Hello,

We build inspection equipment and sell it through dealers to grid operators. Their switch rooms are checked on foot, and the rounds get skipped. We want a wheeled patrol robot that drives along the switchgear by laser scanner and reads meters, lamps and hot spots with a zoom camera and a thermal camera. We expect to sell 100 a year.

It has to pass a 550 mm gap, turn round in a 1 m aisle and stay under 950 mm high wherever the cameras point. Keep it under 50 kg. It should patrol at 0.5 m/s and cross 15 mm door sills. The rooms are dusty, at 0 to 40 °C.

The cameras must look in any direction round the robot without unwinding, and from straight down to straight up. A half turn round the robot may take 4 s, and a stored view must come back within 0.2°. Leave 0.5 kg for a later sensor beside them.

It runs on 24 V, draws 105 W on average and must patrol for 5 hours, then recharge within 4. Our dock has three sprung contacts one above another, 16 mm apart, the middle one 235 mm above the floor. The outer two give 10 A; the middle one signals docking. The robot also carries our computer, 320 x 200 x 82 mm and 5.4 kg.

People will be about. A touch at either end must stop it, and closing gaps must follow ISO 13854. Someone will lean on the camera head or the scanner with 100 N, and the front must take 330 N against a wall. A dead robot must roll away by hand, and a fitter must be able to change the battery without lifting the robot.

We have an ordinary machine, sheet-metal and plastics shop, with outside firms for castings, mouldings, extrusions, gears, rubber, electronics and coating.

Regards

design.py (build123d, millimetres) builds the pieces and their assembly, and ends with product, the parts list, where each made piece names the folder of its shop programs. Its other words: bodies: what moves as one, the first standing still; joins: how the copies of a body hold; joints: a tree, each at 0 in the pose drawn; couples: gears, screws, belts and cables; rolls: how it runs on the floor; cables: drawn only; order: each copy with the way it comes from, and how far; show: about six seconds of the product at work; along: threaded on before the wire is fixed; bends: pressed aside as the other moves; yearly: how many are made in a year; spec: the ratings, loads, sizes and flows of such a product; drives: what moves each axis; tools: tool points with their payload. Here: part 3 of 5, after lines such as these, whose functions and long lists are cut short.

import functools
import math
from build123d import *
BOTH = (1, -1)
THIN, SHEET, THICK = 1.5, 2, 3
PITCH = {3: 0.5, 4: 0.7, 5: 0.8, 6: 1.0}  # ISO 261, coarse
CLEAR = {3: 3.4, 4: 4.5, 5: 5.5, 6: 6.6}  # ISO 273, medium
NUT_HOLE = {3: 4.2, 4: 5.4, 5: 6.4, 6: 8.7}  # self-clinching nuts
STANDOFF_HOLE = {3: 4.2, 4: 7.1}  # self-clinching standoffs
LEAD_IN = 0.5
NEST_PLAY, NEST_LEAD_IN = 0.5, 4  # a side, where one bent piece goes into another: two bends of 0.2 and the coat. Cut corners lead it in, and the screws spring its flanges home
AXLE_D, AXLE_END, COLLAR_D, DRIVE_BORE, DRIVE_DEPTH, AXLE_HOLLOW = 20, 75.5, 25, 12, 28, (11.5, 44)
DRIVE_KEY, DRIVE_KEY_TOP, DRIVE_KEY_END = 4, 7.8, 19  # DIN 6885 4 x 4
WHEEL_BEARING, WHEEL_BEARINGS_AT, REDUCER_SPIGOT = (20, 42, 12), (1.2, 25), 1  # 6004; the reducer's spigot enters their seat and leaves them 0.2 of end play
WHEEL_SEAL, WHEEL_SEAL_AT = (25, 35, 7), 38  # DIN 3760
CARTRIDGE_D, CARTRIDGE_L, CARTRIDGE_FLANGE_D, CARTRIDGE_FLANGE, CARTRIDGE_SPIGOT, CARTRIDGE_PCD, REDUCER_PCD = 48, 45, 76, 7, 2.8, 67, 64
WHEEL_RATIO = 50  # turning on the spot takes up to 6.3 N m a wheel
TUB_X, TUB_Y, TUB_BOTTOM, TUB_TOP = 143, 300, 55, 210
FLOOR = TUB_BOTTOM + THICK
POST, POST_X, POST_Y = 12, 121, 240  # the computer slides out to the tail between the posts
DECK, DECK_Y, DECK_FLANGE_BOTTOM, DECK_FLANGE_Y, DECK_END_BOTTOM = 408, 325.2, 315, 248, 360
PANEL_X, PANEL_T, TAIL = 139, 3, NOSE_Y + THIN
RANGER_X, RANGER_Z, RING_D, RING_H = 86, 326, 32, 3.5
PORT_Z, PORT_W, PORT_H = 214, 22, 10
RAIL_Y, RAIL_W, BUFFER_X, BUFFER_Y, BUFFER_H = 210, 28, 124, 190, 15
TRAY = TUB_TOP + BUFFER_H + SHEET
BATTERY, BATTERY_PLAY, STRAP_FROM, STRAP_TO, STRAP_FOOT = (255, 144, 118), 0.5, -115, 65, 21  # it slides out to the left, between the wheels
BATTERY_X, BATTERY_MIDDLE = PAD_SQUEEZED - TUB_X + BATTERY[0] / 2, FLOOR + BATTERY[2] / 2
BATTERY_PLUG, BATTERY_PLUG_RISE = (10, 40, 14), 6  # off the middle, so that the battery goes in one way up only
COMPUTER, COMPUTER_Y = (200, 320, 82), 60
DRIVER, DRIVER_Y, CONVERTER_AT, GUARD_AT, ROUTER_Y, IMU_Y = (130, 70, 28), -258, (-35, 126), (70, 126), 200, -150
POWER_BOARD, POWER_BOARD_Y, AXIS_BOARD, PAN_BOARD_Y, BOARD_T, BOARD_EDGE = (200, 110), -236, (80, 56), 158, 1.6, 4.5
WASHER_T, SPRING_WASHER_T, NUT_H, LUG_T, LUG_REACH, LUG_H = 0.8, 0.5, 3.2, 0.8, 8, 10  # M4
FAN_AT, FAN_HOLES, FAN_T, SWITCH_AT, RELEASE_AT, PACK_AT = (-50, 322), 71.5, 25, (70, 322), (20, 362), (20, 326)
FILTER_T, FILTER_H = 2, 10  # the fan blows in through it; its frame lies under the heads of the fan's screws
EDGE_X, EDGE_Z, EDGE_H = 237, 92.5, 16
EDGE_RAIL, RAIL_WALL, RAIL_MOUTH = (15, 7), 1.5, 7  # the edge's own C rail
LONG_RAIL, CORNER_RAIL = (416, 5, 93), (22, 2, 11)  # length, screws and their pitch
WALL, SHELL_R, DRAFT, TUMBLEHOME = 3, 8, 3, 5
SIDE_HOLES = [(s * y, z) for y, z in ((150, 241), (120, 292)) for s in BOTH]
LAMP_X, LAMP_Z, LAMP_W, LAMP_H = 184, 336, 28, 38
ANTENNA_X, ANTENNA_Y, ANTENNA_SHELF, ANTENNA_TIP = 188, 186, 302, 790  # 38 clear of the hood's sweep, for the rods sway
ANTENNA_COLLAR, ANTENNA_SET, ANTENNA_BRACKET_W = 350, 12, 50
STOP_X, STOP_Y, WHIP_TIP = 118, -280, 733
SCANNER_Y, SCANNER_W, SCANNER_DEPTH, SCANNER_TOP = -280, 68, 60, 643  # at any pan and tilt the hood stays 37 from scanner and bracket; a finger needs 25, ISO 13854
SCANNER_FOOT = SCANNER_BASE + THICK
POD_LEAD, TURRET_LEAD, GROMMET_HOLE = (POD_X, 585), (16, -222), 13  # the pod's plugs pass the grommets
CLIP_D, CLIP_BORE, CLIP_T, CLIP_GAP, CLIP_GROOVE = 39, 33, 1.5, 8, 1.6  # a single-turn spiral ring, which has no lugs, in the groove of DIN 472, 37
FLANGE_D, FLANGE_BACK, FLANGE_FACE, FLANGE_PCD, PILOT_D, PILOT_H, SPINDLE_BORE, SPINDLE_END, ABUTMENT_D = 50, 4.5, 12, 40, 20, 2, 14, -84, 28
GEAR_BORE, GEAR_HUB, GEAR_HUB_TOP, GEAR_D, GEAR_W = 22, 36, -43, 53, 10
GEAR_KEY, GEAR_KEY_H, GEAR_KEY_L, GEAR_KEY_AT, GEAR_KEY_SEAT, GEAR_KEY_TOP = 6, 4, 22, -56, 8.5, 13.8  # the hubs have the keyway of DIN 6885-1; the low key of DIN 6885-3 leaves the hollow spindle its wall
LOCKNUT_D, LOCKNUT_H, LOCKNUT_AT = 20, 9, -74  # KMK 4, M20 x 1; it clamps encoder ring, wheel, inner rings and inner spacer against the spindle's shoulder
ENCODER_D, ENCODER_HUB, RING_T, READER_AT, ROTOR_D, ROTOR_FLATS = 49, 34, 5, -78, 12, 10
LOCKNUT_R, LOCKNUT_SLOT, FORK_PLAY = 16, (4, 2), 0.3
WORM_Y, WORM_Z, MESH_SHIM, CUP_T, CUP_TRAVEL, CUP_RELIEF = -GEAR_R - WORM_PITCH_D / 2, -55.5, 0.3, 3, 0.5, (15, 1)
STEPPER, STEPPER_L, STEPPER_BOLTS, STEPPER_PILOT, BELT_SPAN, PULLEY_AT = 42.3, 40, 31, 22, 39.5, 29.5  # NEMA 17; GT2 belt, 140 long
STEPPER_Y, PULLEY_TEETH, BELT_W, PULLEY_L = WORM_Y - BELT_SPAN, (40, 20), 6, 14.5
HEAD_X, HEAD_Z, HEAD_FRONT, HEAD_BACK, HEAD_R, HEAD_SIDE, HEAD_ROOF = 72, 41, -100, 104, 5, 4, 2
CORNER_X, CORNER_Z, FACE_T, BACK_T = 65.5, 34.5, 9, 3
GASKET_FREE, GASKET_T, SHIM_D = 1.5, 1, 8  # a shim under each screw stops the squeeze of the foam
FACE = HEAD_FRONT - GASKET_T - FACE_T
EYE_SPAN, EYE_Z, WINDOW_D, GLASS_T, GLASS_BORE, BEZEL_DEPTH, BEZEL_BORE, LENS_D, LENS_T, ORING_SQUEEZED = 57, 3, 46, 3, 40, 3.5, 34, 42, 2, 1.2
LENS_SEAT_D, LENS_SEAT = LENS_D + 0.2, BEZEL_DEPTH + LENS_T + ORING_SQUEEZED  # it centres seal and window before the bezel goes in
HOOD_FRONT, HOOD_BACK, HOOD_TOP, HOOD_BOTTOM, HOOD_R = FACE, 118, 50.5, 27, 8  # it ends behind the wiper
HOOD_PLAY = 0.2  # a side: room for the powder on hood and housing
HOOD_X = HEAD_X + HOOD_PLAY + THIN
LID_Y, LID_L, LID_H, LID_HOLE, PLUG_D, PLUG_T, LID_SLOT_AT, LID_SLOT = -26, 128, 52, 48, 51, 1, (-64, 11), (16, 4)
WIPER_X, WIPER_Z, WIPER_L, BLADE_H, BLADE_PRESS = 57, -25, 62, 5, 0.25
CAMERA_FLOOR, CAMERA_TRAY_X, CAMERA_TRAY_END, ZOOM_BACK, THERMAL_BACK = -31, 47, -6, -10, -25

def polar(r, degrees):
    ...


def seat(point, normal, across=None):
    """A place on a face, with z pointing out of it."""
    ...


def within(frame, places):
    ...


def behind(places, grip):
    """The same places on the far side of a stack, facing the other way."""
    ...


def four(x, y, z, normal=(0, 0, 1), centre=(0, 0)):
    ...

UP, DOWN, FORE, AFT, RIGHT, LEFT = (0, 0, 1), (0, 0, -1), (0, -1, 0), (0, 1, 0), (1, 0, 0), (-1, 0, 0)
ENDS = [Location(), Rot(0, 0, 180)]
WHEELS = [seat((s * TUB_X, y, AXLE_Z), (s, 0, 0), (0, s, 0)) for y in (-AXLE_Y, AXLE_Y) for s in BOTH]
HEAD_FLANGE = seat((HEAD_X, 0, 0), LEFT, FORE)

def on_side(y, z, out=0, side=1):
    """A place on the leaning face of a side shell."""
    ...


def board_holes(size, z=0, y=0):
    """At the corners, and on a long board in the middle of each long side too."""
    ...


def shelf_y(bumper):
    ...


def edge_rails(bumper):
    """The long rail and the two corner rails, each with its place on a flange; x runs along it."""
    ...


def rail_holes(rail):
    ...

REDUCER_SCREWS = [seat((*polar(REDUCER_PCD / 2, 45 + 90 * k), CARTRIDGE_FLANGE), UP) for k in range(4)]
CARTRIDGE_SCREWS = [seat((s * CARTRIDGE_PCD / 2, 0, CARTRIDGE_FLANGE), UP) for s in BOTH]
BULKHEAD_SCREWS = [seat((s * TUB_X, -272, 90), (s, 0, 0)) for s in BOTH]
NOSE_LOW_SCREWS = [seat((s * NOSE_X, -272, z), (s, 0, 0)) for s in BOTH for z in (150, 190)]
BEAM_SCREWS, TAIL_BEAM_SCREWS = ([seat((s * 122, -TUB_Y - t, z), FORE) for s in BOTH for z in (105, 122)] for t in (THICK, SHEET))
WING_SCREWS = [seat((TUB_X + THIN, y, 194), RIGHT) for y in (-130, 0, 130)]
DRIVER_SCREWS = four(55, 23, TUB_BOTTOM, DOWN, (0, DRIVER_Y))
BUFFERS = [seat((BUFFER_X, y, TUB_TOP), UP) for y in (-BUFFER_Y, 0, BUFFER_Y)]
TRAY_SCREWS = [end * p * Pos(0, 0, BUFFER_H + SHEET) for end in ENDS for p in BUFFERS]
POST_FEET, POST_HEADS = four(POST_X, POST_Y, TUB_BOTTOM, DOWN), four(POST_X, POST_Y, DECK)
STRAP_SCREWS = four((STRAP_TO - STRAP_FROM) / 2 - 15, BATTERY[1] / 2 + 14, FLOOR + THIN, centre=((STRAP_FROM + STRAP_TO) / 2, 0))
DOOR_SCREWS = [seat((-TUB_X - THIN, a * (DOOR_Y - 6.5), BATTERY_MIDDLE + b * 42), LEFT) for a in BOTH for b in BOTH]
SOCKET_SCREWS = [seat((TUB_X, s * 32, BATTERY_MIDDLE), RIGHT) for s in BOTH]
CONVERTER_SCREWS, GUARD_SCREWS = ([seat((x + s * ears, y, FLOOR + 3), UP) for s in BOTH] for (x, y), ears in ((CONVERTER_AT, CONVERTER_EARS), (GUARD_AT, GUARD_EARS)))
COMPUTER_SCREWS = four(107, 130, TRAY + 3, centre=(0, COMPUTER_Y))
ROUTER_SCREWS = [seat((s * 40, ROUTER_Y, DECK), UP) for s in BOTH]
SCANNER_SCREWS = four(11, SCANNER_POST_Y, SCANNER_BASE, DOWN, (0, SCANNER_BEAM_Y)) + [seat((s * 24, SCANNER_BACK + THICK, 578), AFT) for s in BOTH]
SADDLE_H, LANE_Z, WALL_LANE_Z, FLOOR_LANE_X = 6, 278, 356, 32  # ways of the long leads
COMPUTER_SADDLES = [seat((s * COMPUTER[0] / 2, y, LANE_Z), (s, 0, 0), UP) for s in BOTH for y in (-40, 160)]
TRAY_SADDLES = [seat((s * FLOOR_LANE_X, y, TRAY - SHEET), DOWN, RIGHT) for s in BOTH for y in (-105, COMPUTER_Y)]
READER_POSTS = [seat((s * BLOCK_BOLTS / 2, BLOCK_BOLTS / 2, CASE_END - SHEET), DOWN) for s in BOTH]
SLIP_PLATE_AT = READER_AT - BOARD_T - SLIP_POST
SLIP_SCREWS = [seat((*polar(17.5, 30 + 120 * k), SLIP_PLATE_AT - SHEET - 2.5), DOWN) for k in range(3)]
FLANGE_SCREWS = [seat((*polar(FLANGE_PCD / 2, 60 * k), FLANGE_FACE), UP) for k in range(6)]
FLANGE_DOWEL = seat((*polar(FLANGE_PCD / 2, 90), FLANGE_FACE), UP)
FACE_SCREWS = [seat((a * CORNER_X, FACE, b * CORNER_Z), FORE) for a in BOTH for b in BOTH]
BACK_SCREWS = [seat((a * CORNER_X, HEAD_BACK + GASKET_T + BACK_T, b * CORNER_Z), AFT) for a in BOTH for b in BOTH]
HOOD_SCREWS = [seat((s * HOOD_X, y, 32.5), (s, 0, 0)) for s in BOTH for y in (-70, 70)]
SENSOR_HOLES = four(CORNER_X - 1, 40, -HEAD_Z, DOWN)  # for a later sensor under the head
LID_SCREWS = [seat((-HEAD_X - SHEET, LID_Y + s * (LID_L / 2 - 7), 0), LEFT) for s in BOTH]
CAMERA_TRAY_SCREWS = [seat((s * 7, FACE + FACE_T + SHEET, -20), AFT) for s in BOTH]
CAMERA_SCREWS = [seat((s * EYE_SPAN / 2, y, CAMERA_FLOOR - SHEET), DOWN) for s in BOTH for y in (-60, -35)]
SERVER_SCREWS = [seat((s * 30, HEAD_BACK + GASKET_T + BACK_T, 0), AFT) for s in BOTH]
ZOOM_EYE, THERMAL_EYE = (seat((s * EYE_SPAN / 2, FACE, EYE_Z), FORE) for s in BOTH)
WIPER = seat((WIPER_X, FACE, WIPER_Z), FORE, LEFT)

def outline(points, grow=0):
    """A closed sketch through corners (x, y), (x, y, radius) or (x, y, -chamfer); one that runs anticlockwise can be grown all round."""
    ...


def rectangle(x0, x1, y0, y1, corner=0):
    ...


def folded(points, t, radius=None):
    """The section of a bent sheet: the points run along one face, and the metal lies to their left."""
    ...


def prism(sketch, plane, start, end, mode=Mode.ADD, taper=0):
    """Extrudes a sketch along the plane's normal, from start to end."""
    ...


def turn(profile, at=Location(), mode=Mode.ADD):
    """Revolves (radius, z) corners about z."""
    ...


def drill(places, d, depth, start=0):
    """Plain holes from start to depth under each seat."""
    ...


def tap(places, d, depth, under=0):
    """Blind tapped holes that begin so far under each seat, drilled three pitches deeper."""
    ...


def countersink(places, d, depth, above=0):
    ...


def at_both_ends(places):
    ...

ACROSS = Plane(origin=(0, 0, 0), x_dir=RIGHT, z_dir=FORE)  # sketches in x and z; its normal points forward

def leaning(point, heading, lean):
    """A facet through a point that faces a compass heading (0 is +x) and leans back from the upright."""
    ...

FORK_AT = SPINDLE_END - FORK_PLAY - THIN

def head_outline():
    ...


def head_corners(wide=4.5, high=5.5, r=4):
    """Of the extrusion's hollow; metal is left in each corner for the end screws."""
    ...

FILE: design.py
def make_head_housing():
    with BuildPart() as housing:
        prism(head_outline() - outline(head_corners()), ACROSS, -HEAD_BACK, -HEAD_FRONT)
        drill([seat((HEAD_X, 0, 0), RIGHT)], PILOT_D, HEAD_SIDE)
        flange = HEAD_FLANGE * Pos(0, 0, HEAD_SIDE - FLANGE_FACE)
        drill(within(flange, FLANGE_SCREWS), CLEAR[4], HEAD_SIDE)
        drill([flange * FLANGE_DOWEL], 3.1, HEAD_SIDE)
        drill([seat((-HEAD_X, 0, 0), LEFT)], LID_HOLE, HEAD_SIDE)  # lets a driver reach the flange screws
        drill([seat((-HEAD_X, 0, 0), LEFT)], PLUG_D, PLUG_T)
        tap(FACE_SCREWS, 4, 12, FACE_T + GASKET_T)
        tap(BACK_SCREWS, 4, 12, BACK_T + GASKET_T)
        tap(HOOD_SCREWS, 3, 6, THIN + HOOD_PLAY)
        tap(SENSOR_HOLES, 4, 6)
        drill(LID_SCREWS, 3, SHEET + HEAD_SIDE)
    return housing.part


def make_head_gasket():
    with BuildPart() as gasket:
        prism(head_outline() - outline(head_corners(6.2, 6.2, 6)), Plane.XY, 0, GASKET_FREE)
        drill(four(CORNER_X, CORNER_Z, GASKET_FREE), SHIM_D + 0.2, GASKET_FREE)
    return gasket.part


def make_face_plate():
    with BuildPart() as plate:
        prism(head_outline(), ACROSS, -FACE - FACE_T, -FACE)
        chamfer(plate.faces().sort_by(Axis.Y)[0].edges(), 1)
        drill([ZOOM_EYE], WINDOW_D + 0.2, GLASS_T)
        drill([ZOOM_EYE], GLASS_BORE, FACE_T)
        drill([THERMAL_EYE], WINDOW_D, BEZEL_DEPTH)
        drill([THERMAL_EYE], LENS_SEAT_D, LENS_SEAT)
        drill([THERMAL_EYE], BEZEL_BORE, FACE_T)
        countersink(FACE_SCREWS, 4, FACE_T)
        drill([WIPER], 8, FACE_T)
        tap(CAMERA_TRAY_SCREWS, 3, 5.5, SHEET)
    return plate.part


def make_back_plate():
    with BuildPart() as plate:
        prism(head_outline(), ACROSS, -HEAD_BACK - GASKET_T - BACK_T, -HEAD_BACK - GASKET_T)
        drill(BACK_SCREWS + SERVER_SCREWS, CLEAR[4], BACK_T)
    return plate.part


def make_bezel():
    """It stops on a shoulder of the face plate; a puller takes hold in the recess behind its bore."""
    r, recess = (WINDOW_D + 0.09) / 2, LENS_D / 2 - 2
    with BuildPart() as bezel:
        turn([(recess, -BEZEL_DEPTH), (r, -BEZEL_DEPTH, -LEAD_IN), (r, 0.8, -LEAD_IN), (BEZEL_BORE / 2, 0.8, -2), (BEZEL_BORE / 2, 1.2 - BEZEL_DEPTH), (recess, 1.2 - BEZEL_DEPTH)])
    return bezel.part


def make_hood():
    x = HOOD_X
    with BuildPart() as hood:
        prism(folded([(x, HOOD_BOTTOM), (x, HOOD_TOP), (-x, HOOD_TOP), (-x, HOOD_BOTTOM)], THIN, HOOD_R), ACROSS, -HOOD_BACK, -HOOD_FRONT)
        prism(outline([(HOOD_FRONT, HOOD_BOTTOM), (HOOD_FRONT + 16, HOOD_BOTTOM), (HOOD_FRONT, HOOD_BOTTOM + 10)]), Plane.YZ, -x, x, Mode.SUBTRACT)
        drill(HOOD_SCREWS, CLEAR[3], THIN)
    return hood.part


def make_side_lid():
    with BuildPart() as lid:
        prism(rectangle(LID_Y - LID_L / 2, LID_Y + LID_L / 2, -LID_H / 2, LID_H / 2, 20), Plane.YZ, -HEAD_X - SHEET, -HEAD_X)
        with BuildSketch(Plane.YZ.offset(-HEAD_X)):  # a blade lifts it off here
            with Locations(LID_SLOT_AT):
                SlotOverall(*LID_SLOT, rotation=90)
        extrude(amount=-SHEET, mode=Mode.SUBTRACT)
        drill(LID_SCREWS, CLEAR[3], SHEET)
    return lid.part


def make_camera_tray():
    front, under, x = FACE + FACE_T, CAMERA_FLOOR - SHEET, CAMERA_TRAY_X
    with BuildPart() as tray:
        prism(folded([(front, -14), (front, under), (CAMERA_TRAY_END, under)], SHEET), Plane.YZ, -x, x)
        prism(outline([(-x, under), (x, under), (x, -21.5, 2), (18, -21.5, 3), (10, -14, 2), (-10, -14, 2), (-18, -21.5, 3), (-x, -21.5, 2)]), ACROSS, 0, -front, Mode.INTERSECT)
        drill(CAMERA_TRAY_SCREWS + CAMERA_SCREWS, CLEAR[3], SHEET)
    return tray.part


WIPER_HUB, WIPER_T = 6, 5


def make_wiper_arm():
    """z out of the face plate, x along the arm."""
    with BuildPart() as arm:
        prism(outline([(-WIPER_HUB, -WIPER_HUB, 4), (WIPER_HUB - 1, -WIPER_HUB, 4), (WIPER_HUB + 5, -2, 6), (WIPER_L, -2, 1.5), (WIPER_L, 2, 1.5), (WIPER_HUB + 5, 2, 6), (WIPER_HUB - 1, WIPER_HUB, 4), (-WIPER_HUB, WIPER_HUB, 4)]), Plane.XY, BLADE_H, BLADE_H + WIPER_T)
        drill([seat((0, 0, BLADE_H + WIPER_T), UP)], 3, WIPER_T)
        drill([seat((-WIPER_HUB, 0, BLADE_H + WIPER_T / 2), LEFT)], 3, WIPER_HUB)
    return arm.part



SCREW_HEADS = {"ISO4762": {4: (7, 4, 3), 5: (8.5, 5, 4), 6: (10, 6, 5)},  # head diameter, height, key
               "ISO7380": {3: (5.7, 1.65, 2), 4: (7.6, 2.2, 2.5), 5: (9.5, 2.75, 3), 6: (10.5, 3.3, 4)},
               "ISO10642": {3: (6.72, 1.86, 2), 4: (8.96, 2.48, 2.5), 5: (11.2, 3.1, 3)}}
PRESS_NUTS = {3: (6.3, 1.5), 4: (7.9, 2), 5: (8.7, 2), 6: (11, 4)}
PANEL_NUTS = {10: (1, 14, 3), 12: (1, 16, 4), 16: (1, 19, 3), 20: (1, 24, 4), 22: (1.5, 27, 5)}  # pitch, across flats, height
SPACER_STUD, SPACER_FLATS = 6, {3: 5.5, 4: 7}


def hexagon(across_flats):
    return outline([polar(across_flats / math.sqrt(3), 60 * k) for k in range(6)])


def stack(*steps):
    """A round body from (diameter, from, to) steps."""
    for d, start, end in steps:
        turn([(0, start), (d / 2, start), (d / 2, end), (0, end)])


def hollow(*steps):
    for d, start, end in steps:
        turn([(0, start), (d / 2, start), (d / 2, end), (0, end)], mode=Mode.SUBTRACT)


def slab(x0, x1, y0, y1, z0, z1, corner=0, mode=Mode.ADD):
    prism(rectangle(x0, x1, y0, y1, corner), Plane.XY, z0, z1, mode)


def make_screw(standard, d, length):
    head, high, key = SCREW_HEADS[standard][d]
    crown = {"ISO4762": [(d / 2, 0), (head / 2, 0), (head / 2, high, -0.4), (0, high)],
             "ISO7380": [(d / 2, 0), (head / 2, 0), (head / 2, 0.3 * high), (0.36 * head, 0.8 * high), (0.22 * head, high), (0, high)],
             "ISO10642": [(d / 2, -high), (head / 2, 0), (0, 0)]}[standard]
    with BuildPart() as screw:
        turn([(0, -length), (d / 2, -length, -0.1 * d), *crown])
        prism(hexagon(key), Plane.XY, crown[-1][1] - 0.6 * high, crown[-1][1], Mode.SUBTRACT)
    return screw.part


def make_set_screw(d, length):
    with BuildPart() as screw:
        turn([(0, -length), (d / 2, -length, -0.12 * d), (d / 2, 0), (0, 0)])
        prism(hexagon(d / 2), Plane.XY, -d / 2, 0, Mode.SUBTRACT)
    return screw.part


def make_tapping_screw():
    with BuildPart() as screw:
        turn([(0, -13), (0.3, -13), (1.45, -10.7), (1.45, 0), (2.75, 0), (2.75, 2.4, -1), (0, 2.4)])
        slab(-1.4, 1.4, -0.35, 0.35, 1.1, 2.4, mode=Mode.SUBTRACT)
        slab(-0.35, 0.35, -1.4, 1.4, 1.1, 2.4, mode=Mode.SUBTRACT)
    return screw.part


def make_nut(d, across_flats, high):
    with BuildPart() as nut:
        prism(hexagon(across_flats), Plane.XY, 0, high)
        hollow((d, 0, high))
    return nut.part


def make_lock_nut():
    with BuildPart() as nut:
        prism(hexagon(7), Plane.XY, 0, 3.2)
        turn([(0, 3.2), (3.3, 3.2), (3.3, 5, -0.5), (0, 5)])
        hollow((4, 0, 5))
    return nut.part


def make_panel_nut(d):
    return make_nut(d, *PANEL_NUTS[d][1:])


def make_press_nut(d):
    body, high = PRESS_NUTS[d]
    with BuildPart() as nut:
        turn([(d / 2, -0.9), (NUT_HOLE[d] / 2, -0.9), (NUT_HOLE[d] / 2, 0), (body / 2, 0), (body / 2, high), (d / 2, high)])
    return nut.part


def make_ring(bore, outside, start, end):
    with BuildPart() as ring:
        turn([(bore / 2, start), (outside / 2, start), (outside / 2, end), (bore / 2, end)])
    return ring.part


def make_retaining_ring():
    with BuildPart() as ring:
        add(make_ring(CLIP_BORE, CLIP_D, 0, CLIP_T))
        slab(0, CLIP_D, -CLIP_GAP / 2, CLIP_GAP / 2, 0, CLIP_T, mode=Mode.SUBTRACT)
    return ring.part


def make_standoff(d, length):  # its clinching head lies flush in the sheet and is left off
    return make_ring(d, STANDOFF_HOLE[d], 0, length)


def make_spacer(d, length):
    """Hexagon spacer with a stud below and a thread above."""
    with BuildPart() as spacer:
        prism(hexagon(SPACER_FLATS[d]), Plane.XY, 0, length)
        stack((d, -SPACER_STUD, 0))
        hollow((d, length - min(length - 1, 10), length))
    return spacer.part


def make_dowel(d, length):
    with BuildPart() as dowel:
        turn([(0, 0), (d / 2, 0, -0.3), (d / 2, length, -0.3), (0, length)])
    return dowel.part


def make_key(width, high, length):
    """DIN 6885 A: z along it, x up from its seat."""
    with BuildPart() as key:
        with BuildSketch(Plane.YZ):
            SlotOverall(length, width, rotation=90)
        extrude(amount=high)
    return key.part


def make_inner_ring(bore, outside, width):
    land = (bore + 0.32 * (outside - bore)) / 2
    with BuildPart() as ring:
        turn([(bore / 2, 0, -0.3), (land, 0), (land, width), (bore / 2, width, -0.3)])
    return ring.part


def make_outer_ring(bore, outside, width):
    """Its balls and seals are one solid with it."""
    land, rim = (bore + 0.32 * (outside - bore)) / 2 + 0.1, (bore + 0.66 * (outside - bore)) / 2
    with BuildPart() as ring:
        turn([(land, 0.3), (rim, 0.3), (rim, 0), (outside / 2, 0, -0.3), (outside / 2, width, -0.3), (rim, width), (rim, width - 0.3), (land, width - 0.3)])
    return ring.part


def make_lip_seal(shaft, outside, width):
    r, out = shaft / 2, outside / 2 + 0.1  # DIN 3760 allowance for the press fit
    with BuildPart() as seal:
        turn([(out - 1, 0), (out, 0, -0.3), (out, width), (r + 0.8, width), (r - 0.1, 0.3 * width), (r + 0.5, 0.15 * width), (r + 1.2, 0.2 * width), (r + 1.7, width - 1), (out - 1, width - 1)])
    return seal.part


def make_encoder_ring():
    top = WORM_Z - GEAR_W / 2
    with BuildPart() as ring:
        stack((ENCODER_D, LOCKNUT_AT, LOCKNUT_AT + RING_T), (ENCODER_HUB, LOCKNUT_AT + RING_T, top))
        hollow((GEAR_BORE, LOCKNUT_AT, top))
        slab(0, GEAR_KEY_TOP, -GEAR_KEY / 2, GEAR_KEY / 2, LOCKNUT_AT, top, mode=Mode.SUBTRACT)
    return ring.part


def make_o_ring():
    with BuildPart() as ring:
        Torus(20.25, 0.75)
    return ring.part


def make_disc(d, thick):
    with BuildPart() as disc:
        stack((d, 0, thick))
    return disc.part


def make_eye_bolt():
    with BuildPart() as eye:
        stack((6, -9, 0), (14, 0, 4))
        with Locations(Pos(0, 0, 13) * Rot(90, 0, 0)):
            Torus(9.5, 2.8)
    return eye.part


def make_ring_lug():
    with BuildPart() as lug:
        slab(-4, LUG_REACH + 2.5, -4, 4, 0, LUG_T, 3.5)
        turn([(0, LUG_T), (2.2, LUG_T), (2.2, LUG_H), (0, LUG_H)], Pos(LUG_REACH, 0, 0))
        hollow((4.3, 0, LUG_T))
    return lug.part


def make_buffer():
    with BuildPart() as buffer:
        stack((4, -SPACER_STUD, 0), (15, 0, BUFFER_H))
        hollow((4, BUFFER_H - 5, BUFFER_H))
    return buffer.part


# The gearmotor, in the wheel's frame: reducer, motor, brake and encoder, one behind the other
REDUCER_BACK, MOTOR_BACK, BRAKE_BACK, ENCODER_BACK, GEARMOTOR_D = -45, -93, -115, -129, 52
GEARMOTOR_PLUGS = [(REDUCER_BACK + MOTOR_BACK) / 2, (MOTOR_BACK + BRAKE_BACK) / 2, (BRAKE_BACK + ENCODER_BACK) / 2]
GEARMOTOR_PLUG_TOP = 33


def gearmotor_plug(k):
    slab(-7, 7, 18, GEARMOTOR_PLUG_TOP, GEARMOTOR_PLUGS[k] - 5, GEARMOTOR_PLUGS[k] + 5)


def make_reducer_case():
    with BuildPart() as case:
        slab(-29, 29, -29, 29, -THICK - 8, -THICK, 6)
        stack((WHEEL_BEARING[1] - 0.05, -THICK, REDUCER_SPIGOT), (GEARMOTOR_D, REDUCER_BACK, -THICK - 8))
        hollow((35, 0, REDUCER_SPIGOT), (17, -11, 0), (44, REDUCER_BACK + 3, -11), (12, REDUCER_BACK, REDUCER_BACK + 3))
        drill(REDUCER_SCREWS, 5, CARTRIDGE_FLANGE + THICK + 8)
    return case.part


def make_reducer_carrier():
    with BuildPart() as carrier:
        stack((DRIVE_BORE - 0.02, 0, DRIVE_KEY_END + 2), (16.9, -11.1, 0), (43.9, REDUCER_BACK + 3.1, -11.1))
        slab(0, DRIVE_KEY_TOP - 0.3, -DRIVE_KEY / 2 + 0.01, DRIVE_KEY / 2 - 0.01, 4, DRIVE_KEY_END - 1)
        hollow((10.1, REDUCER_BACK, -21))
    return carrier.part


def make_reducer_sun():
    return make_ring(6, 10, REDUCER_BACK + 4, -22)


def make_motor_stator():
    with BuildPart() as stator:
        stack((57, MOTOR_BACK, REDUCER_BACK))
        gearmotor_plug(0)
        hollow((8.06, MOTOR_BACK, REDUCER_BACK), (30, MOTOR_BACK + 5, REDUCER_BACK - 5))
    return stator.part

def make_motor_rotor():
    with BuildPart() as rotor:
        stack((6, REDUCER_BACK + 4, -24), (8, ENCODER_BACK + 4, REDUCER_BACK + 4), (29.2, MOTOR_BACK + 5.1, REDUCER_BACK - 5.1))
    return rotor.part


def make_brake_coil():
    with BuildPart() as coil:
        stack((GEARMOTOR_D, BRAKE_BACK, MOTOR_BACK))
        gearmotor_plug(1)
        hollow((9, BRAKE_BACK, MOTOR_BACK), (42, MOTOR_BACK - 4.2, MOTOR_BACK - 0.8))
    return coil.part


def make_brake_disc():
    return make_ring(8, 40, MOTOR_BACK - 4, MOTOR_BACK - 1)


def make_motor_encoder():
    with BuildPart() as encoder:
        stack((44, ENCODER_BACK, BRAKE_BACK))
        gearmotor_plug(2)
        hollow((8.2, ENCODER_BACK + 3, BRAKE_BACK))
    return encoder.part


def make_stepper_case():
    half = STEPPER / 2
    with BuildPart() as case:
        prism(rectangle(-half, half, -half, half, -4), Plane.XY, -STEPPER_L, 0)
        stack((STEPPER_PILOT, 0, 2))
        slab(-8, 8, -half - 5, -half, -STEPPER_L + 1, -STEPPER_L + 10)
        hollow((5.06, -STEPPER_L + 3, 2), (22, -STEPPER_L + 7, -7))
        drill(four(STEPPER_BOLTS / 2, STEPPER_BOLTS / 2, 0), 3, 4.5)
    return case.part


def make_stepper_rotor():
    with BuildPart() as rotor:
        stack((5, -STEPPER_L + 4, 19), (21.6, -STEPPER_L + 7.1, -7.1))
        slab(2, 3, -3, 3, 11, 19, mode=Mode.SUBTRACT)
    return rotor.part


PULLEY_HUB_R, PULLEY_SCREW_AT = 7, 11.5


def pulley_radius(teeth):
    return teeth / math.pi - 0.254  # GT2: 2 mm pitch


def make_pulley(teeth, bore):
    r = pulley_radius(teeth)
    with BuildPart() as pulley:
        with BuildSketch(Plane.XY.offset(1)):
            Circle(r)
            with PolarLocations(r - 0.2, teeth):
                Circle(0.55, mode=Mode.SUBTRACT)
        extrude(amount=BELT_W + 0.5)
        stack((2 * r + 3.5, 0, 1), (2 * r + 3.5, BELT_W + 1.5, BELT_W + 2.5), (2 * PULLEY_HUB_R, BELT_W + 2.5, PULLEY_L))
        hollow((bore, 0, PULLEY_L))
        drill([seat((PULLEY_HUB_R, 0, PULLEY_SCREW_AT), RIGHT)], 3, PULLEY_HUB_R)
    return pulley.part


def make_belt():  # its teeth are left off
    def loop(grow):
        big, small = (pulley_radius(teeth) + grow for teeth in PULLEY_TEETH)
        lean = math.degrees(math.acos((big - small) / BELT_SPAN))
        a, b = (Vector(*polar(r, 180 - lean)) for r in (big, small))
        with BuildSketch() as sketch:
            with BuildLine():
                ThreePointArc(a, (big, 0), (a.X, -a.Y))
                Line((a.X, -a.Y), (b.X - BELT_SPAN, -b.Y))
                ThreePointArc((b.X - BELT_SPAN, -b.Y), (-BELT_SPAN - small, 0), (b.X - BELT_SPAN, b.Y))
                Line((b.X - BELT_SPAN, b.Y), a)
            make_face()
        return sketch.face()

    with BuildPart() as belt:
        prism(loop(0.7) - loop(0.02), Plane.XY, 1.25, 1.25 + BELT_W)
    return belt.part


def make_locknut():
    with BuildPart() as nut:
        turn([(LOCKNUT_D / 2, LOCKNUT_AT), (LOCKNUT_R, LOCKNUT_AT, -1.5), (LOCKNUT_R, LOCKNUT_AT - LOCKNUT_H), (LOCKNUT_D / 2, LOCKNUT_AT - LOCKNUT_H)])
        with Locations((0, 0, LOCKNUT_AT - LOCKNUT_H / 2)), PolarLocations(LOCKNUT_R, 4):
            Box(2 * LOCKNUT_SLOT[1], LOCKNUT_SLOT[0], LOCKNUT_H, mode=Mode.SUBTRACT)
    return nut.part


def make_read_head():
    with BuildPart() as head:
        slab(-28, 28, 17.5, 29, READER_AT - BOARD_T, READER_AT, 3)
        slab(-6, 6, 18.5, 25, READER_AT, LOCKNUT_AT - 0.4)
        slab(-7, 7, 20, 28, READER_AT - BOARD_T - 4, READER_AT - BOARD_T)
        drill(READER_POSTS, 3.2, 0, -50)
    return head.part


SLIP_TOP, SLIP_L, ROTOR_END = SLIP_PLATE_AT - SHEET, 28, SPINDLE_END + 4


def make_slip_stator():
    with BuildPart() as stator:
        stack((44.5, SLIP_TOP - 2.5, SLIP_TOP), (22, SLIP_TOP - SLIP_L, SLIP_TOP - 2.5))
        hollow((ROTOR_D + 0.06, SLIP_TOP - SLIP_L + 2, SLIP_TOP), (16.2, SLIP_TOP - SLIP_L + 4, SLIP_TOP - 4))
        drill(SLIP_SCREWS, CLEAR[3], 2.5)
    return stator.part


def make_slip_rotor():
    with BuildPart() as rotor:
        stack((ROTOR_D, SLIP_TOP - SLIP_L + 3, ROTOR_END), (16, SLIP_TOP - SLIP_L + 4.1, SLIP_TOP - 4.1))
        for s in BOTH:
            slab(-ROTOR_D, ROTOR_D, s * ROTOR_FLATS / 2, s * ROTOR_D, FORK_AT, ROTOR_END, mode=Mode.SUBTRACT)
    return rotor.part


def make_grommet(grip):
    hole, bore, lip = GROMMET_HOLE / 2, GROMMET_HOLE / 2 - 1.5, GROMMET_HOLE / 2 + 2
    with BuildPart() as grommet:
        turn([(bore, 1.5, 0.5), (lip, 1.5, 1), (lip, 0), (hole, 0), (hole, -grip), (lip, -grip), (lip, -grip - 1.5, 1), (bore, -grip - 1.5, 0.5)])
    return grommet.part


def make_sleeve_grommet():
    """Pushed into a wall of any thickness."""
    r = GROMMET_HOLE / 2
    with BuildPart() as grommet:
        turn([(r - 1.5, 1.5, 0.5), (r + 2, 1.5, 1), (r + 2, 0), (r + 0.15, 0), (r + 0.15, -8, -0.8), (r - 1.5, -8)])
    return grommet.part


def make_cable_bush(depth):
    """Lines the hole in front of a spindle's pilot."""
    r, low = (PILOT_D - 0.2) / 2, 0.2 - depth
    with BuildPart() as bush:
        turn([(r - 1.5, low), (r, low, -0.3), (r, 0), (r + 2, 0), (r + 2, 1.5), (r - 1.5, 1.5, 1)])
    return bush.part


def make_blanking_plug():
    r, flange = LID_HOLE / 2 + 0.3, PLUG_D / 2 - 0.2
    with BuildPart() as plug:
        turn([(0, 0), (flange, 0), (flange, -PLUG_T), (r, -PLUG_T), (r, -HEAD_SIDE), (r + 0.7, -HEAD_SIDE), (r - 0.8, -HEAD_SIDE - 2), (r - 2, -HEAD_SIDE - 2), (r - 2, -1.5), (0, -1.5)])
    return plug.part


def make_wire_saddle():
    with BuildPart() as saddle:
        prism(rectangle(-10.5, 10.5, 0, 2 * SADDLE_H, 1) - rectangle(-9, 9, 1.5, 2 * SADDLE_H - 1.5, 1), ACROSS, -2.5, 2.5)
        slab(-10.5, 10.5, -6, 6, 0, 1.5)
    return saddle.part


def make_battery():
    """A drawer plug with all its poles at one end, and a grip in the other."""
    (x, y, z), (long, wide, high) = (size / 2 for size in BATTERY), BATTERY_PLUG
    with BuildPart() as battery:
        slab(-x, x, -y, y, -z, z)
        fillet(battery.edges(), 4)
        slab(x, x + long, -wide / 2, wide / 2, BATTERY_PLUG_RISE - high / 2, BATTERY_PLUG_RISE + high / 2)
        prism(outline([(-x, 5), (-x + 22, 5), (-x + 22, 45), (-x + 6, 45), (-x + 6, 30), (-x, 30)]), ACROSS, -38, 38, Mode.SUBTRACT)
    return battery.part


SOCKET_X, SOCKET_TOP = BATTERY_X + BATTERY[0] / 2, BATTERY_MIDDLE + 18


def make_battery_socket():  # its floating contacts find the plug
    (long, wide, high), level = BATTERY_PLUG, BATTERY_MIDDLE + BATTERY_PLUG_RISE
    with BuildPart() as socket:
        slab(SOCKET_X, TUB_X - THICK, -40, 40, 2 * BATTERY_MIDDLE - SOCKET_TOP, SOCKET_TOP, 2)
        slab(SOCKET_X, SOCKET_X + long + 1, -wide / 2 - 1, wide / 2 + 1, level - high / 2 - 1, level + high / 2 + 1, mode=Mode.SUBTRACT)
        drill(SOCKET_SCREWS, 4, THICK + 9)
    return socket.part


DRIVER_TERMINALS, DRIVER_TOP = 25, FLOOR + DRIVER[2] + 5


def make_motor_driver():
    x, y = DRIVER[0] / 2, DRIVER[1] / 2
    with BuildPart() as driver:
        slab(-x, x, DRIVER_Y - y, DRIVER_Y + y, FLOOR, FLOOR + DRIVER[2], 2)
        for s in BOTH:
            slab(-x + 2, x - 2, DRIVER_Y + s * DRIVER_TERMINALS - 7, DRIVER_Y + s * DRIVER_TERMINALS + 7, FLOOR + DRIVER[2], DRIVER_TOP)
        drill(DRIVER_SCREWS, 4, THICK + 9)
    return driver.part


def make_computer():
    x, y, high = COMPUTER[0] / 2, COMPUTER[1] / 2, COMPUTER[2]
    with BuildPart() as computer:
        slab(-x, x, -y, y, 0, high - 14)
        slab(-x - 13, x + 13, -y + 15, y - 15, 0, 3, 4)
        with Locations((0, 0, high - 7)), GridLocations(14, 0, 15, 1):
            Box(4, 2 * y, 14)
        with Locations((0, 0, 42)), GridLocations(28, 0, 6, 1):
            Box(18, 2 * y + 8, 16)
        drill(within(Pos(0, -COMPUTER_Y, -TRAY), COMPUTER_SCREWS), CLEAR[4], 3)
    return computer.part


def make_eared_box(x, y, high, screws, d):
    """A potted unit with an ear at each side."""
    with BuildPart() as unit:
        slab(-x, x, -y, y, 0, high, 3)
        slab(-screws - 6, screws + 6, -7, 7, 0, 3, 3)
        drill([seat((s * screws, 0, 3), UP) for s in BOTH], CLEAR[d], 3)
    return unit.part


def make_router():
    with BuildPart() as router:
        slab(-55, 55, -35, 35, -25, 0, 4)
        slab(-59, 59, -5, 5, -18, -8)
        slab(-46, 46, -39, 39, -19, -7)
        drill([seat((p.position.X, 0, 0), UP) for p in ROUTER_SCREWS], 4, 8)
    return router.part


def make_fan():  # rotor and frame are one solid
    with BuildPart() as fan:
        slab(-40, 40, -40, 40, -FAN_T, 0, 5)
        hollow((76, -FAN_T, 0))
        stack((32, -FAN_T, -2))
        with Locations((0, 0, 1.5 - FAN_T)), PolarLocations(27, 4, 45):
            Box(26, 4, 3)
        with Locations((0, 0, -11)), PolarLocations(25, 7):
            Box(22, 18, 1.2, rotation=(40, 0, 0))
        drill(four(FAN_HOLES / 2, FAN_HOLES / 2, 0), 4.4, FAN_T)
    return fan.part


def make_filter_frame():
    with BuildPart() as frame:
        slab(-42, 42, -42, 42, 0, FILTER_T, 5)
        hollow((76, 0, FILTER_T))
        drill(four(FAN_HOLES / 2, FAN_HOLES / 2, FILTER_T), CLEAR[4], FILTER_T)
    return frame.part


def make_filter_cover():
    """Its mat is one solid with it, and its hooks are left off."""
    with BuildPart() as cover:
        slab(-42, 42, -42, 42, FILTER_T, FILTER_H, 5)
        drill(four(FAN_HOLES / 2, FAN_HOLES / 2, FILTER_T + 3), 8.6, 3)  # room for the screw heads
        with BuildSketch(Plane.XY.offset(FILTER_H)):
            with GridLocations(0, 8, 1, 8):
                SlotOverall(68, 4)
        extrude(amount=-2, mode=Mode.SUBTRACT)
    return cover.part


def make_ranger():
    with BuildPart() as ranger:
        stack((24, RING_H - 2, RING_H), (20, -20, RING_H - 2), (10, -26, -20))
    return ranger.part


def make_service_port():
    with BuildPart() as port:
        slab(-13, 13, -7, 7, 0, 1.2, 2)
        slab(-PORT_W / 2 + 0.15, PORT_W / 2 - 0.15, -PORT_H / 2 + 0.15, PORT_H / 2 - 0.15, -16, 0, 2)
        for s in BOTH:  # snap arms
            prism(outline([(s * (PORT_W / 2 - 1), -PANEL_T - 0.1), (s * (PORT_W / 2 + 0.5), -PANEL_T - 0.1), (s * (PORT_W / 2 - 1), -PANEL_T - 6)]), ACROSS, -2.5, 2.5)
        slab(-8, 8, -3.2, 3.2, -8, 1.2, mode=Mode.SUBTRACT)
    return port.part


def make_stop_button():
    with BuildPart() as button:
        turn([(0, -42), (10, -42), (10, -14), (11, -14), (11, 0), (14.5, 0), (14.5, 4, -1), (8, 4), (8, 10), (15, 10), (15, 17, 4), (0, 19)])
    return button.part


def make_main_switch():
    with BuildPart() as switch:
        stack((44, -42, -THIN), (22, -THIN, 6))
        slab(-3, 3, -9, 9, 6, 12, 2)
    return switch.part


def make_release_switch():
    with BuildPart() as switch:
        turn([(0, -28), (7, -28), (7, -12), (8, -12), (8, 0), (9.5, 0), (9.5, 4, -1), (0, 4)])
        slab(-0.75, 0.75, -3.5, 3.5, -6, 4, mode=Mode.SUBTRACT)
    return switch.part


def make_pack_socket():  # drawn with its cap shut
    with BuildPart() as socket:
        stack((14, -18, -12), (16, -12, 0), (20, 0, 5))
    return socket.part


def make_whip():
    tip = WHIP_TIP - DECK
    with BuildPart() as whip:
        turn([(0, -12), (6, -12), (6, 0), (20, 0), (20, 4), (6, 25), (4, 28), (4, 100), (2.7, 104), (2.5, tip, -1), (0, tip)])
    return whip.part


SOCKET_H = 17


def make_antenna_socket():
    with BuildPart() as socket:
        stack((22, 0, 3), (16, -12, SOCKET_H))
        hollow((10, SOCKET_H - 11, SOCKET_H))
    return socket.part


def make_antenna():
    tip, collar = ANTENNA_TIP - ANTENNA_SHELF, ANTENNA_COLLAR - ANTENNA_SHELF
    with BuildPart() as antenna:
        turn([(0, SOCKET_H - 9), (5, SOCKET_H - 9), (5, SOCKET_H), (7, SOCKET_H), (7, collar), (12, collar), (12, collar + 2.5), (4.5, collar + 5.5), (4.5, 108), (7, 112), (7, 132), (8, 136), (8, tip - 20), (8.8, tip - 20), (8.8, tip, 3), (0, tip)])
    return antenna.part


def make_marker_lamp():
    with BuildPart() as lamp:
        slab(-LAMP_H / 2, LAMP_H / 2, -LAMP_W / 2, LAMP_W / 2, 0, 3, 3)
        stack((10, -12, 0))
    return lamp.part


FOOT_RANGER_H, DROP_H = 46, 18


def make_shelf_sensor(high):
    with BuildPart() as sensor:
        turn([(0, -10), (6, -10), (6, 0), (8, 0), (8, high, -1.5), (0, high)])
    return sensor.part


def make_foot_ranger():
    with BuildPart() as ranger:
        add(make_shelf_sensor(FOOT_RANGER_H))
        drill([seat((0, -8, FOOT_RANGER_H - 8), FORE)], 10, 2)
    return ranger.part


def make_edge_rail(rail):
    half, deep = EDGE_RAIL[0] / 2, EDGE_RAIL[1]
    section = rectangle(-half, half, 0, deep) - rectangle(RAIL_WALL - half, half - RAIL_WALL, RAIL_WALL, deep - RAIL_WALL) - rectangle(-RAIL_MOUTH / 2, RAIL_MOUTH / 2, RAIL_WALL, deep)
    with BuildPart() as profile:
        prism(section, Plane.YZ, -rail[0] / 2, rail[0] / 2)
        drill(rail_holes(rail), CLEAR[3], RAIL_WALL)
    return profile.part


def make_safety_edge(bumper):
    """One switch that runs round both corners; its barbed foot clips behind the lips of the rails."""
    (_, face, depth), deep = bumper, EDGE_RAIL[1]
    x, y, end = EDGE_X - depth, face - deep, shelf_y(bumper) + CORNER_RAIL[0] / 2
    neck, lips = RAIL_MOUTH / 2, deep - RAIL_WALL
    barb = [(neck - 0.5, lips - 2), (neck + 1.5, lips - 0.5), (neck + 1.5, lips), (neck, lips), (neck, deep)]
    with BuildPart() as edge:
        for out, half in ((depth - 3, EDGE_H / 2), (depth, EDGE_H / 2 - 3)):
            prism(outline([(-x - out, end), (-x - out, y - out, out), (x + out, y - out, out), (x + out, end), (x, end), (x, y), (-x, y), (-x, end)]), Plane.XY, EDGE_Z - half, EDGE_Z + half)
        for (length, _, _), place in edge_rails(bumper):
            prism(outline(barb + [(-a, b) for a, b in barb[::-1]]), Plane(place * Plane.YZ.location), -length / 2, length / 2)
    return edge.part


def make_scanner():
    x, y, top = SCANNER_W / 2, SCANNER_DEPTH / 2, SCANNER_TOP - SCANNER_FOOT
    with BuildPart() as scanner:
        prism(outline([(-x, -y, 20), (x, -y, 20), (x, y, 4), (-x, y, 4)]), Plane.XY, 0, 86)
        prism(outline([(-x, -y, 26), (x, -y, 26), (x, y, 4), (-x, y, 4)]), Plane.XY, 86, 96)
        turn([(0, 96), (y - 7, 96), (y - 1, top - 18), (0, top - 18)])
        slab(-x + 8, x - 8, y - 14, y, 96, top - 18, 3)
        with BuildPart() as cap:
            prism(outline([(-x, -y, 30), (x, -y, 30), (x, y, 4), (-x, y, 4)]), Plane.XY, top - 18, top)
            split(bisect_by=leaning((0, -y, top - 11), -90, 66), keep=Keep.BOTTOM)
            chamfer(cap.faces().sort_by(Axis.Z)[0].edges(), 1)
        stack((16, -14, 0))
        prism(outline([(y - 3, 0), (y, 0), (y, 3)]), Plane.YZ, -x, x, Mode.SUBTRACT)
        slab(-2, 14, -y, -y + 2, 1, 13, mode=Mode.SUBTRACT)
        turn([(0, 0), (4, 0), (4, 2, -0.5), (0, 2)], seat((6, -y + 2, 7), FORE))  # cap of its service socket
        drill(within(Pos(0, -SCANNER_Y, -SCANNER_FOOT), SCANNER_SCREWS), 4, THICK + 10)
    return scanner.part


def make_fill_lamp():
    with BuildPart() as lamp:
        turn([(0, -11), (10, -11), (10, 0), (18, 0), (18, 4, -1), (15, 4), (15, 3), (0, 3)])
    return lamp.part


def make_microphone():
    with BuildPart() as microphone:
        turn([(0, -9), (5, -9), (5, 0), (11, 0), (11, 12), (7, 18), (5, 18), (5, 17), (0, 17)])
    return microphone.part


def make_camera(side, lens_d, width, top, back):
    """A camera block on the tray behind its window, in the head's frame."""
    x, front = side * EYE_SPAN / 2, FACE + FACE_T
    with BuildPart() as camera:
        slab(x - width / 2, x + width / 2, front + 31, back, CAMERA_FLOOR, top, 2)
        turn([(0, 2), (lens_d / 2 - 3, 2), (lens_d / 2 - 3, 1), (lens_d / 2, 1), (lens_d / 2, 31), (0, 31)], seat((x, front, EYE_Z), AFT))
        slab(x - 7, x + 7, back, back + 3, 14, 22)
        drill(CAMERA_SCREWS, 3, SHEET + 5.5)
    return camera.part


def make_video_server():
    back = HEAD_BACK + GASKET_T
    with BuildPart() as server:
        slab(-45, 45, back - 26, back, -26, 26, 2)
        slab(-38, 38, back - 30, back - 26, -8, 22)
        drill(SERVER_SCREWS, 4, BACK_T + 8)
    return server.part


def make_wiper_motor():
    with BuildPart() as motor:
        stack((8, -FACE_T, -1), (12, -FACE_T - 26, -FACE_T))
        hollow((3.06, -FACE_T - 4, -1), (8.2, -FACE_T - 8.1, -FACE_T - 3.9))
    return motor.part


def make_wiper_shaft():
    with BuildPart() as shaft:
        stack((3, -FACE_T - 4, BLADE_H + WIPER_T), (8, -FACE_T - 8, -FACE_T - 4))
        slab(-2, -1.2, -2, 2, BLADE_H, BLADE_H + WIPER_T, mode=Mode.SUBTRACT)
    return shaft.part


def make_wiper_blade():
    """Its lip hangs on a thin neck and leans 20 degrees as it wipes; the neck buckles through at each reversal."""
    half = [(1.5, BLADE_H), (1.5, BLADE_H - 0.8), (0.2, BLADE_H - 0.8), (0.2, BLADE_H - 2.3), (0.8, BLADE_H - 2.3), (0.15, -BLADE_PRESS)]
    with BuildPart() as blade:
        prism(outline([(-y, z) for y, z in half] + half[::-1]), Plane.YZ, 18, WIPER_L - 2)
    return blade.part


# Where every copy stands, what holds it, and when it goes in

PLACES, STANDARD, BODIES, JOINS = {}, {}, {"chassis": []}, []
SCREW_NAMES = {"ISO4762": "Cap screw", "ISO7380": "Button screw", "ISO10642": "Countersunk screw"}
CAP, BUTTON, SUNK_HEAD = SCREW_NAMES
HERE = [Location()]


def put(piece, places=HERE, body="chassis"):
    """Stands copies of a piece at the places, and gives their names."""
    before = len(PLACES.setdefault(piece, []))
    PLACES[piece] += places
    names = [f"{piece}-{before + k + 1}" for k in range(len(places))]
    BODIES.setdefault(body, []).extend(names)
    return names


def join(copies, host, how):
    JOINS.extend([copy, host[0], how] for copy in copies)
    return copies


def place_of(copy):
    piece, _, number = copy.rpartition("-")
    return PLACES[piece][int(number) - 1]


def way(place, direction=UP):
    return [round(v, 6) for v in (place * Pos(*direction)).position - place.position]


def spot(place, point=(0, 0, 0)):
    return [round(v, 4) for v in (place * Pos(*point)).position]


def step(copies, direction=UP, travel=60, frame=Location()):
    return [{"put": copies, "from": way(frame, direction), "travel": travel}]


def first(copies):
    return [{"put": copies}]


def axially(copies, travel=25):
    """Steps that bring each copy in along its own z, those of one direction together."""
    ways = {}
    for copy in copies:
        ways.setdefault(tuple(way(place_of(copy))), []).append(copy)
    return [{"put": some, "from": list(direction), "travel": travel} for direction, some in ways.items()]


def group(name, steps, direction=UP, travel=60, frame=Location()):
    """Built aside, then brought in as one."""
    return [{"group": name, "steps": steps}] + (step(["@" + name], direction, travel, frame) if direction else first(["@" + name]))


def screws(standard, d, length, places, body="chassis", travel=0):
    name = f"{SCREW_NAMES[standard]} M{d}x{length}"
    STANDARD[name] = {"bought": f"{standard} M{d}x{length}", "finish": "stainless steel"}
    return axially(put(name, places, body), travel or length + 4)


def press_nuts(d, places, grip, sheet):
    STANDARD[f"Press nut M{d}"] = {"bought": f"CLINCH M{d}"}
    return axially(join(put(f"Press nut M{d}", behind(places, grip)), sheet, "press"), 6)


def panel_nuts(d, places, grip, body="chassis", travel=30):
    pitch, flats, high = PANEL_NUTS[d]
    STANDARD[f"Panel nut M{d}"] = bought(f"panel nut M{d} x {pitch}", round(0.007 * (flats**2 - 0.9 * d**2) * high), "nickel", thread(d, 0, high, pitch))
    return axially(put(f"Panel nut M{d}", behind(places, grip), body), travel)


def thread(d, start, end, pitch=None, male=False, at=Location()):
    return {"male": male, "d": d, "pitch": pitch or PITCH[d], "from": spot(at, (0, 0, start)), "to": spot(at, (0, 0, end))}


def tapped(places, d, under, depth):
    return [thread(d, -under, -under - depth, at=p) for p in places]


def bought(name, grams, finish, *threads, **more):
    return {"bought": name, "grams": grams, "finish": finish, **({"threads": list(threads)} if threads else {}), **more}


def bearing(name, place, turning, still, shaft, housing=None):
    inner, outer = put(f"{name} inner ring", [place], turning), put(f"{name} outer ring", [place], still)
    return join(inner, shaft, "press") + (join(outer, housing, "press") if housing else outer)


def saddles(places, host):
    return axially(join(put("Wire saddle", places), host, "glue"), 10)


# Screws with neither lock nut nor lock washer, set screws and panel nuts go in with medium thread locker, which isn't listed as a join
ORDER, JOINTS, COUPLES, DRIVES, TYRES = [], [], [], [], []


def hinge(name, on, moves, place, **more):
    JOINTS.append({"name": name, "type": "hinge", "on": on, "moves": moves, "at": spot(place), "axis": way(place), **more})


# Tub and bulkheads
tub = put("Tub")
ORDER += first(tub) + press_nuts(4, CONVERTER_SCREWS + GUARD_SCREWS, 3 + THICK, tub) + press_nuts(4, STRAP_SCREWS + DOOR_SCREWS, THIN + THICK, tub)
ORDER += press_nuts(4, [w * p for w in WHEELS for p in CARTRIDGE_SCREWS], CARTRIDGE_FLANGE + THICK, tub)
for end, name in zip(ENDS, ("front", "rear")):
    bulkhead = put("Bulkhead", [end])
    nuts = press_nuts(4, within(end, BULKHEAD_SCREWS), THICK + NEST_PLAY + SHEET, bulkhead) + press_nuts(4, within(end, NOSE_LOW_SCREWS), THIN + THICK + 2 * NEST_PLAY + SHEET, bulkhead)
    nuts += press_nuts(5, within(end, BEAM_SCREWS), THICK + SHEET, bulkhead)
    ORDER += group(f"{name} bulkhead", first(bulkhead) + nuts, FORE, 60, end) + screws(BUTTON, 4, 10, within(end, BULKHEAD_SCREWS))

# Wheel drives
WHEEL_NAMES = ["front right", "front left", "rear right", "rear left"]
AXLES = {}
for name, place in zip(WHEEL_NAMES, WHEELS):
    wheel, rotor, here = f"{name} wheel", f"{name} rotor", [place]
    cartridge, axle = put("Wheel cartridge", here), put("Axle", here, wheel)
    inboard, outboard = (bearing("Wheel bearing", place * Pos(0, 0, z), wheel, "chassis", axle, cartridge) for z in WHEEL_BEARINGS_AT)
    seal = join(put("Wheel seal", [place * Pos(0, 0, WHEEL_SEAL_AT)]), cartridge, "press")
    running = group(f"{name} axle", first(axle) + step(inboard, DOWN, 20, place) + step(outboard, UP, 60, place), DOWN, 90, place)
    stator, spinner, sun, carrier = put("Motor stator", here), put("Motor rotor", here, rotor), put("Reducer sun", here, rotor), put("Reducer carrier", here, wheel)
    gearmotor = put("Reducer case", here) + carrier + sun + stator + spinner + put("Brake coil", here) + put("Brake disc", here, rotor) + put("Motor encoder", here)
    ORDER += group(f"{name} cartridge", first(cartridge) + running + step(seal, UP, 45, place), UP, 60, place) + screws(BUTTON, 4, 12, within(place, CARTRIDGE_SCREWS))
    ORDER += [{"put": gearmotor, "path": [way(place, (0, 0, -25.5)), [0, 0, 200]]}] + screws(CAP, 5, 16, within(place, REDUCER_SCREWS))
    across = seat(place.position, RIGHT)
    hinge(wheel, "chassis", wheel, across)
    hinge(rotor, "chassis", rotor, across)
    COUPLES.append({"follows": rotor, "drive": wheel, "ratio": WHEEL_RATIO, "between": sun + carrier, "unit": True})
    DRIVES.append({"joint": wheel, "by": stator + spinner, "rated": 7.6, "peak": 16, "speed": 360, "brake": True})  # rated: 0.19 N m at 3000 rpm x 50 x 0.8; peak: at 6 A
    AXLES[name] = axle

# Drivers, battery bay, tray and computer
ORDER += step(put("Motor driver", ENDS), UP, 160) + screws(BUTTON, 4, 10, at_both_ends(DRIVER_SCREWS))
ORDER += step(put("Battery strap"), UP, 160) + screws(BUTTON, 4, 8, STRAP_SCREWS) + step(put("Battery socket"), UP, 130) + screws(BUTTON, 4, 10, SOCKET_SCREWS)
ORDER += step(put("Converter", [Pos(*CONVERTER_AT, FLOOR)]) + put("Charge guard", [Pos(*GUARD_AT, FLOOR)]), UP, 160) + screws(BUTTON, 4, 10, CONVERTER_SCREWS + GUARD_SCREWS)
for end, name in zip(ENDS, ("right", "left")):
    rail, wing = put("Tray rail", [end]), put("Wing", [end])
    side = round(way(end, RIGHT)[0])
    ORDER += group(f"{name} rail", first(rail) + press_nuts(4, within(end, WING_SCREWS), THIN + THICK + SHEET, rail) + press_nuts(4, within(end, BUFFERS), SHEET, rail), UP, 40)
    ORDER += group(f"{name} wing", first(wing) + press_nuts(4, [on_side(y, z, 0, side) for y, z in SIDE_HOLES], WALL + THIN, wing), RIGHT, 40, end)
    ORDER += screws(BUTTON, 4, 10, within(end, WING_SCREWS))
ORDER += axially(put("Buffer", at_both_ends(BUFFERS)), 20)
ORDER += step(put("Post", four(POST_X, POST_Y, FLOOR)), UP, 160) + screws(BUTTON, 6, 16, POST_FEET)
tray, POWER_BOARD_AT = put("Tray"), Pos(0, POWER_BOARD_Y, TRAY - SHEET + 8)
ORDER += group("tray", first(tray) + saddles(TRAY_SADDLES, tray) + press_nuts(4, COMPUTER_SCREWS, 3 + SHEET, tray) + step(join(put("Board standoff", board_holes(POWER_BOARD, TRAY - SHEET, POWER_BOARD_Y)), tray, "press"), DOWN, 12), UP, 190)
ORDER += screws(BUTTON, 4, 6, TRAY_SCREWS) + step(put("Power board", [POWER_BOARD_AT]), UP, 180) + screws(BUTTON, 3, 6, within(POWER_BOARD_AT, board_holes(POWER_BOARD, BOARD_T)))
computer = put("Computer", [Pos(0, COMPUTER_Y, TRAY)])
ORDER += step(computer, UP, 190) + screws(BUTTON, 4, 8, COMPUTER_SCREWS) + saddles(COMPUTER_SADDLES, computer)
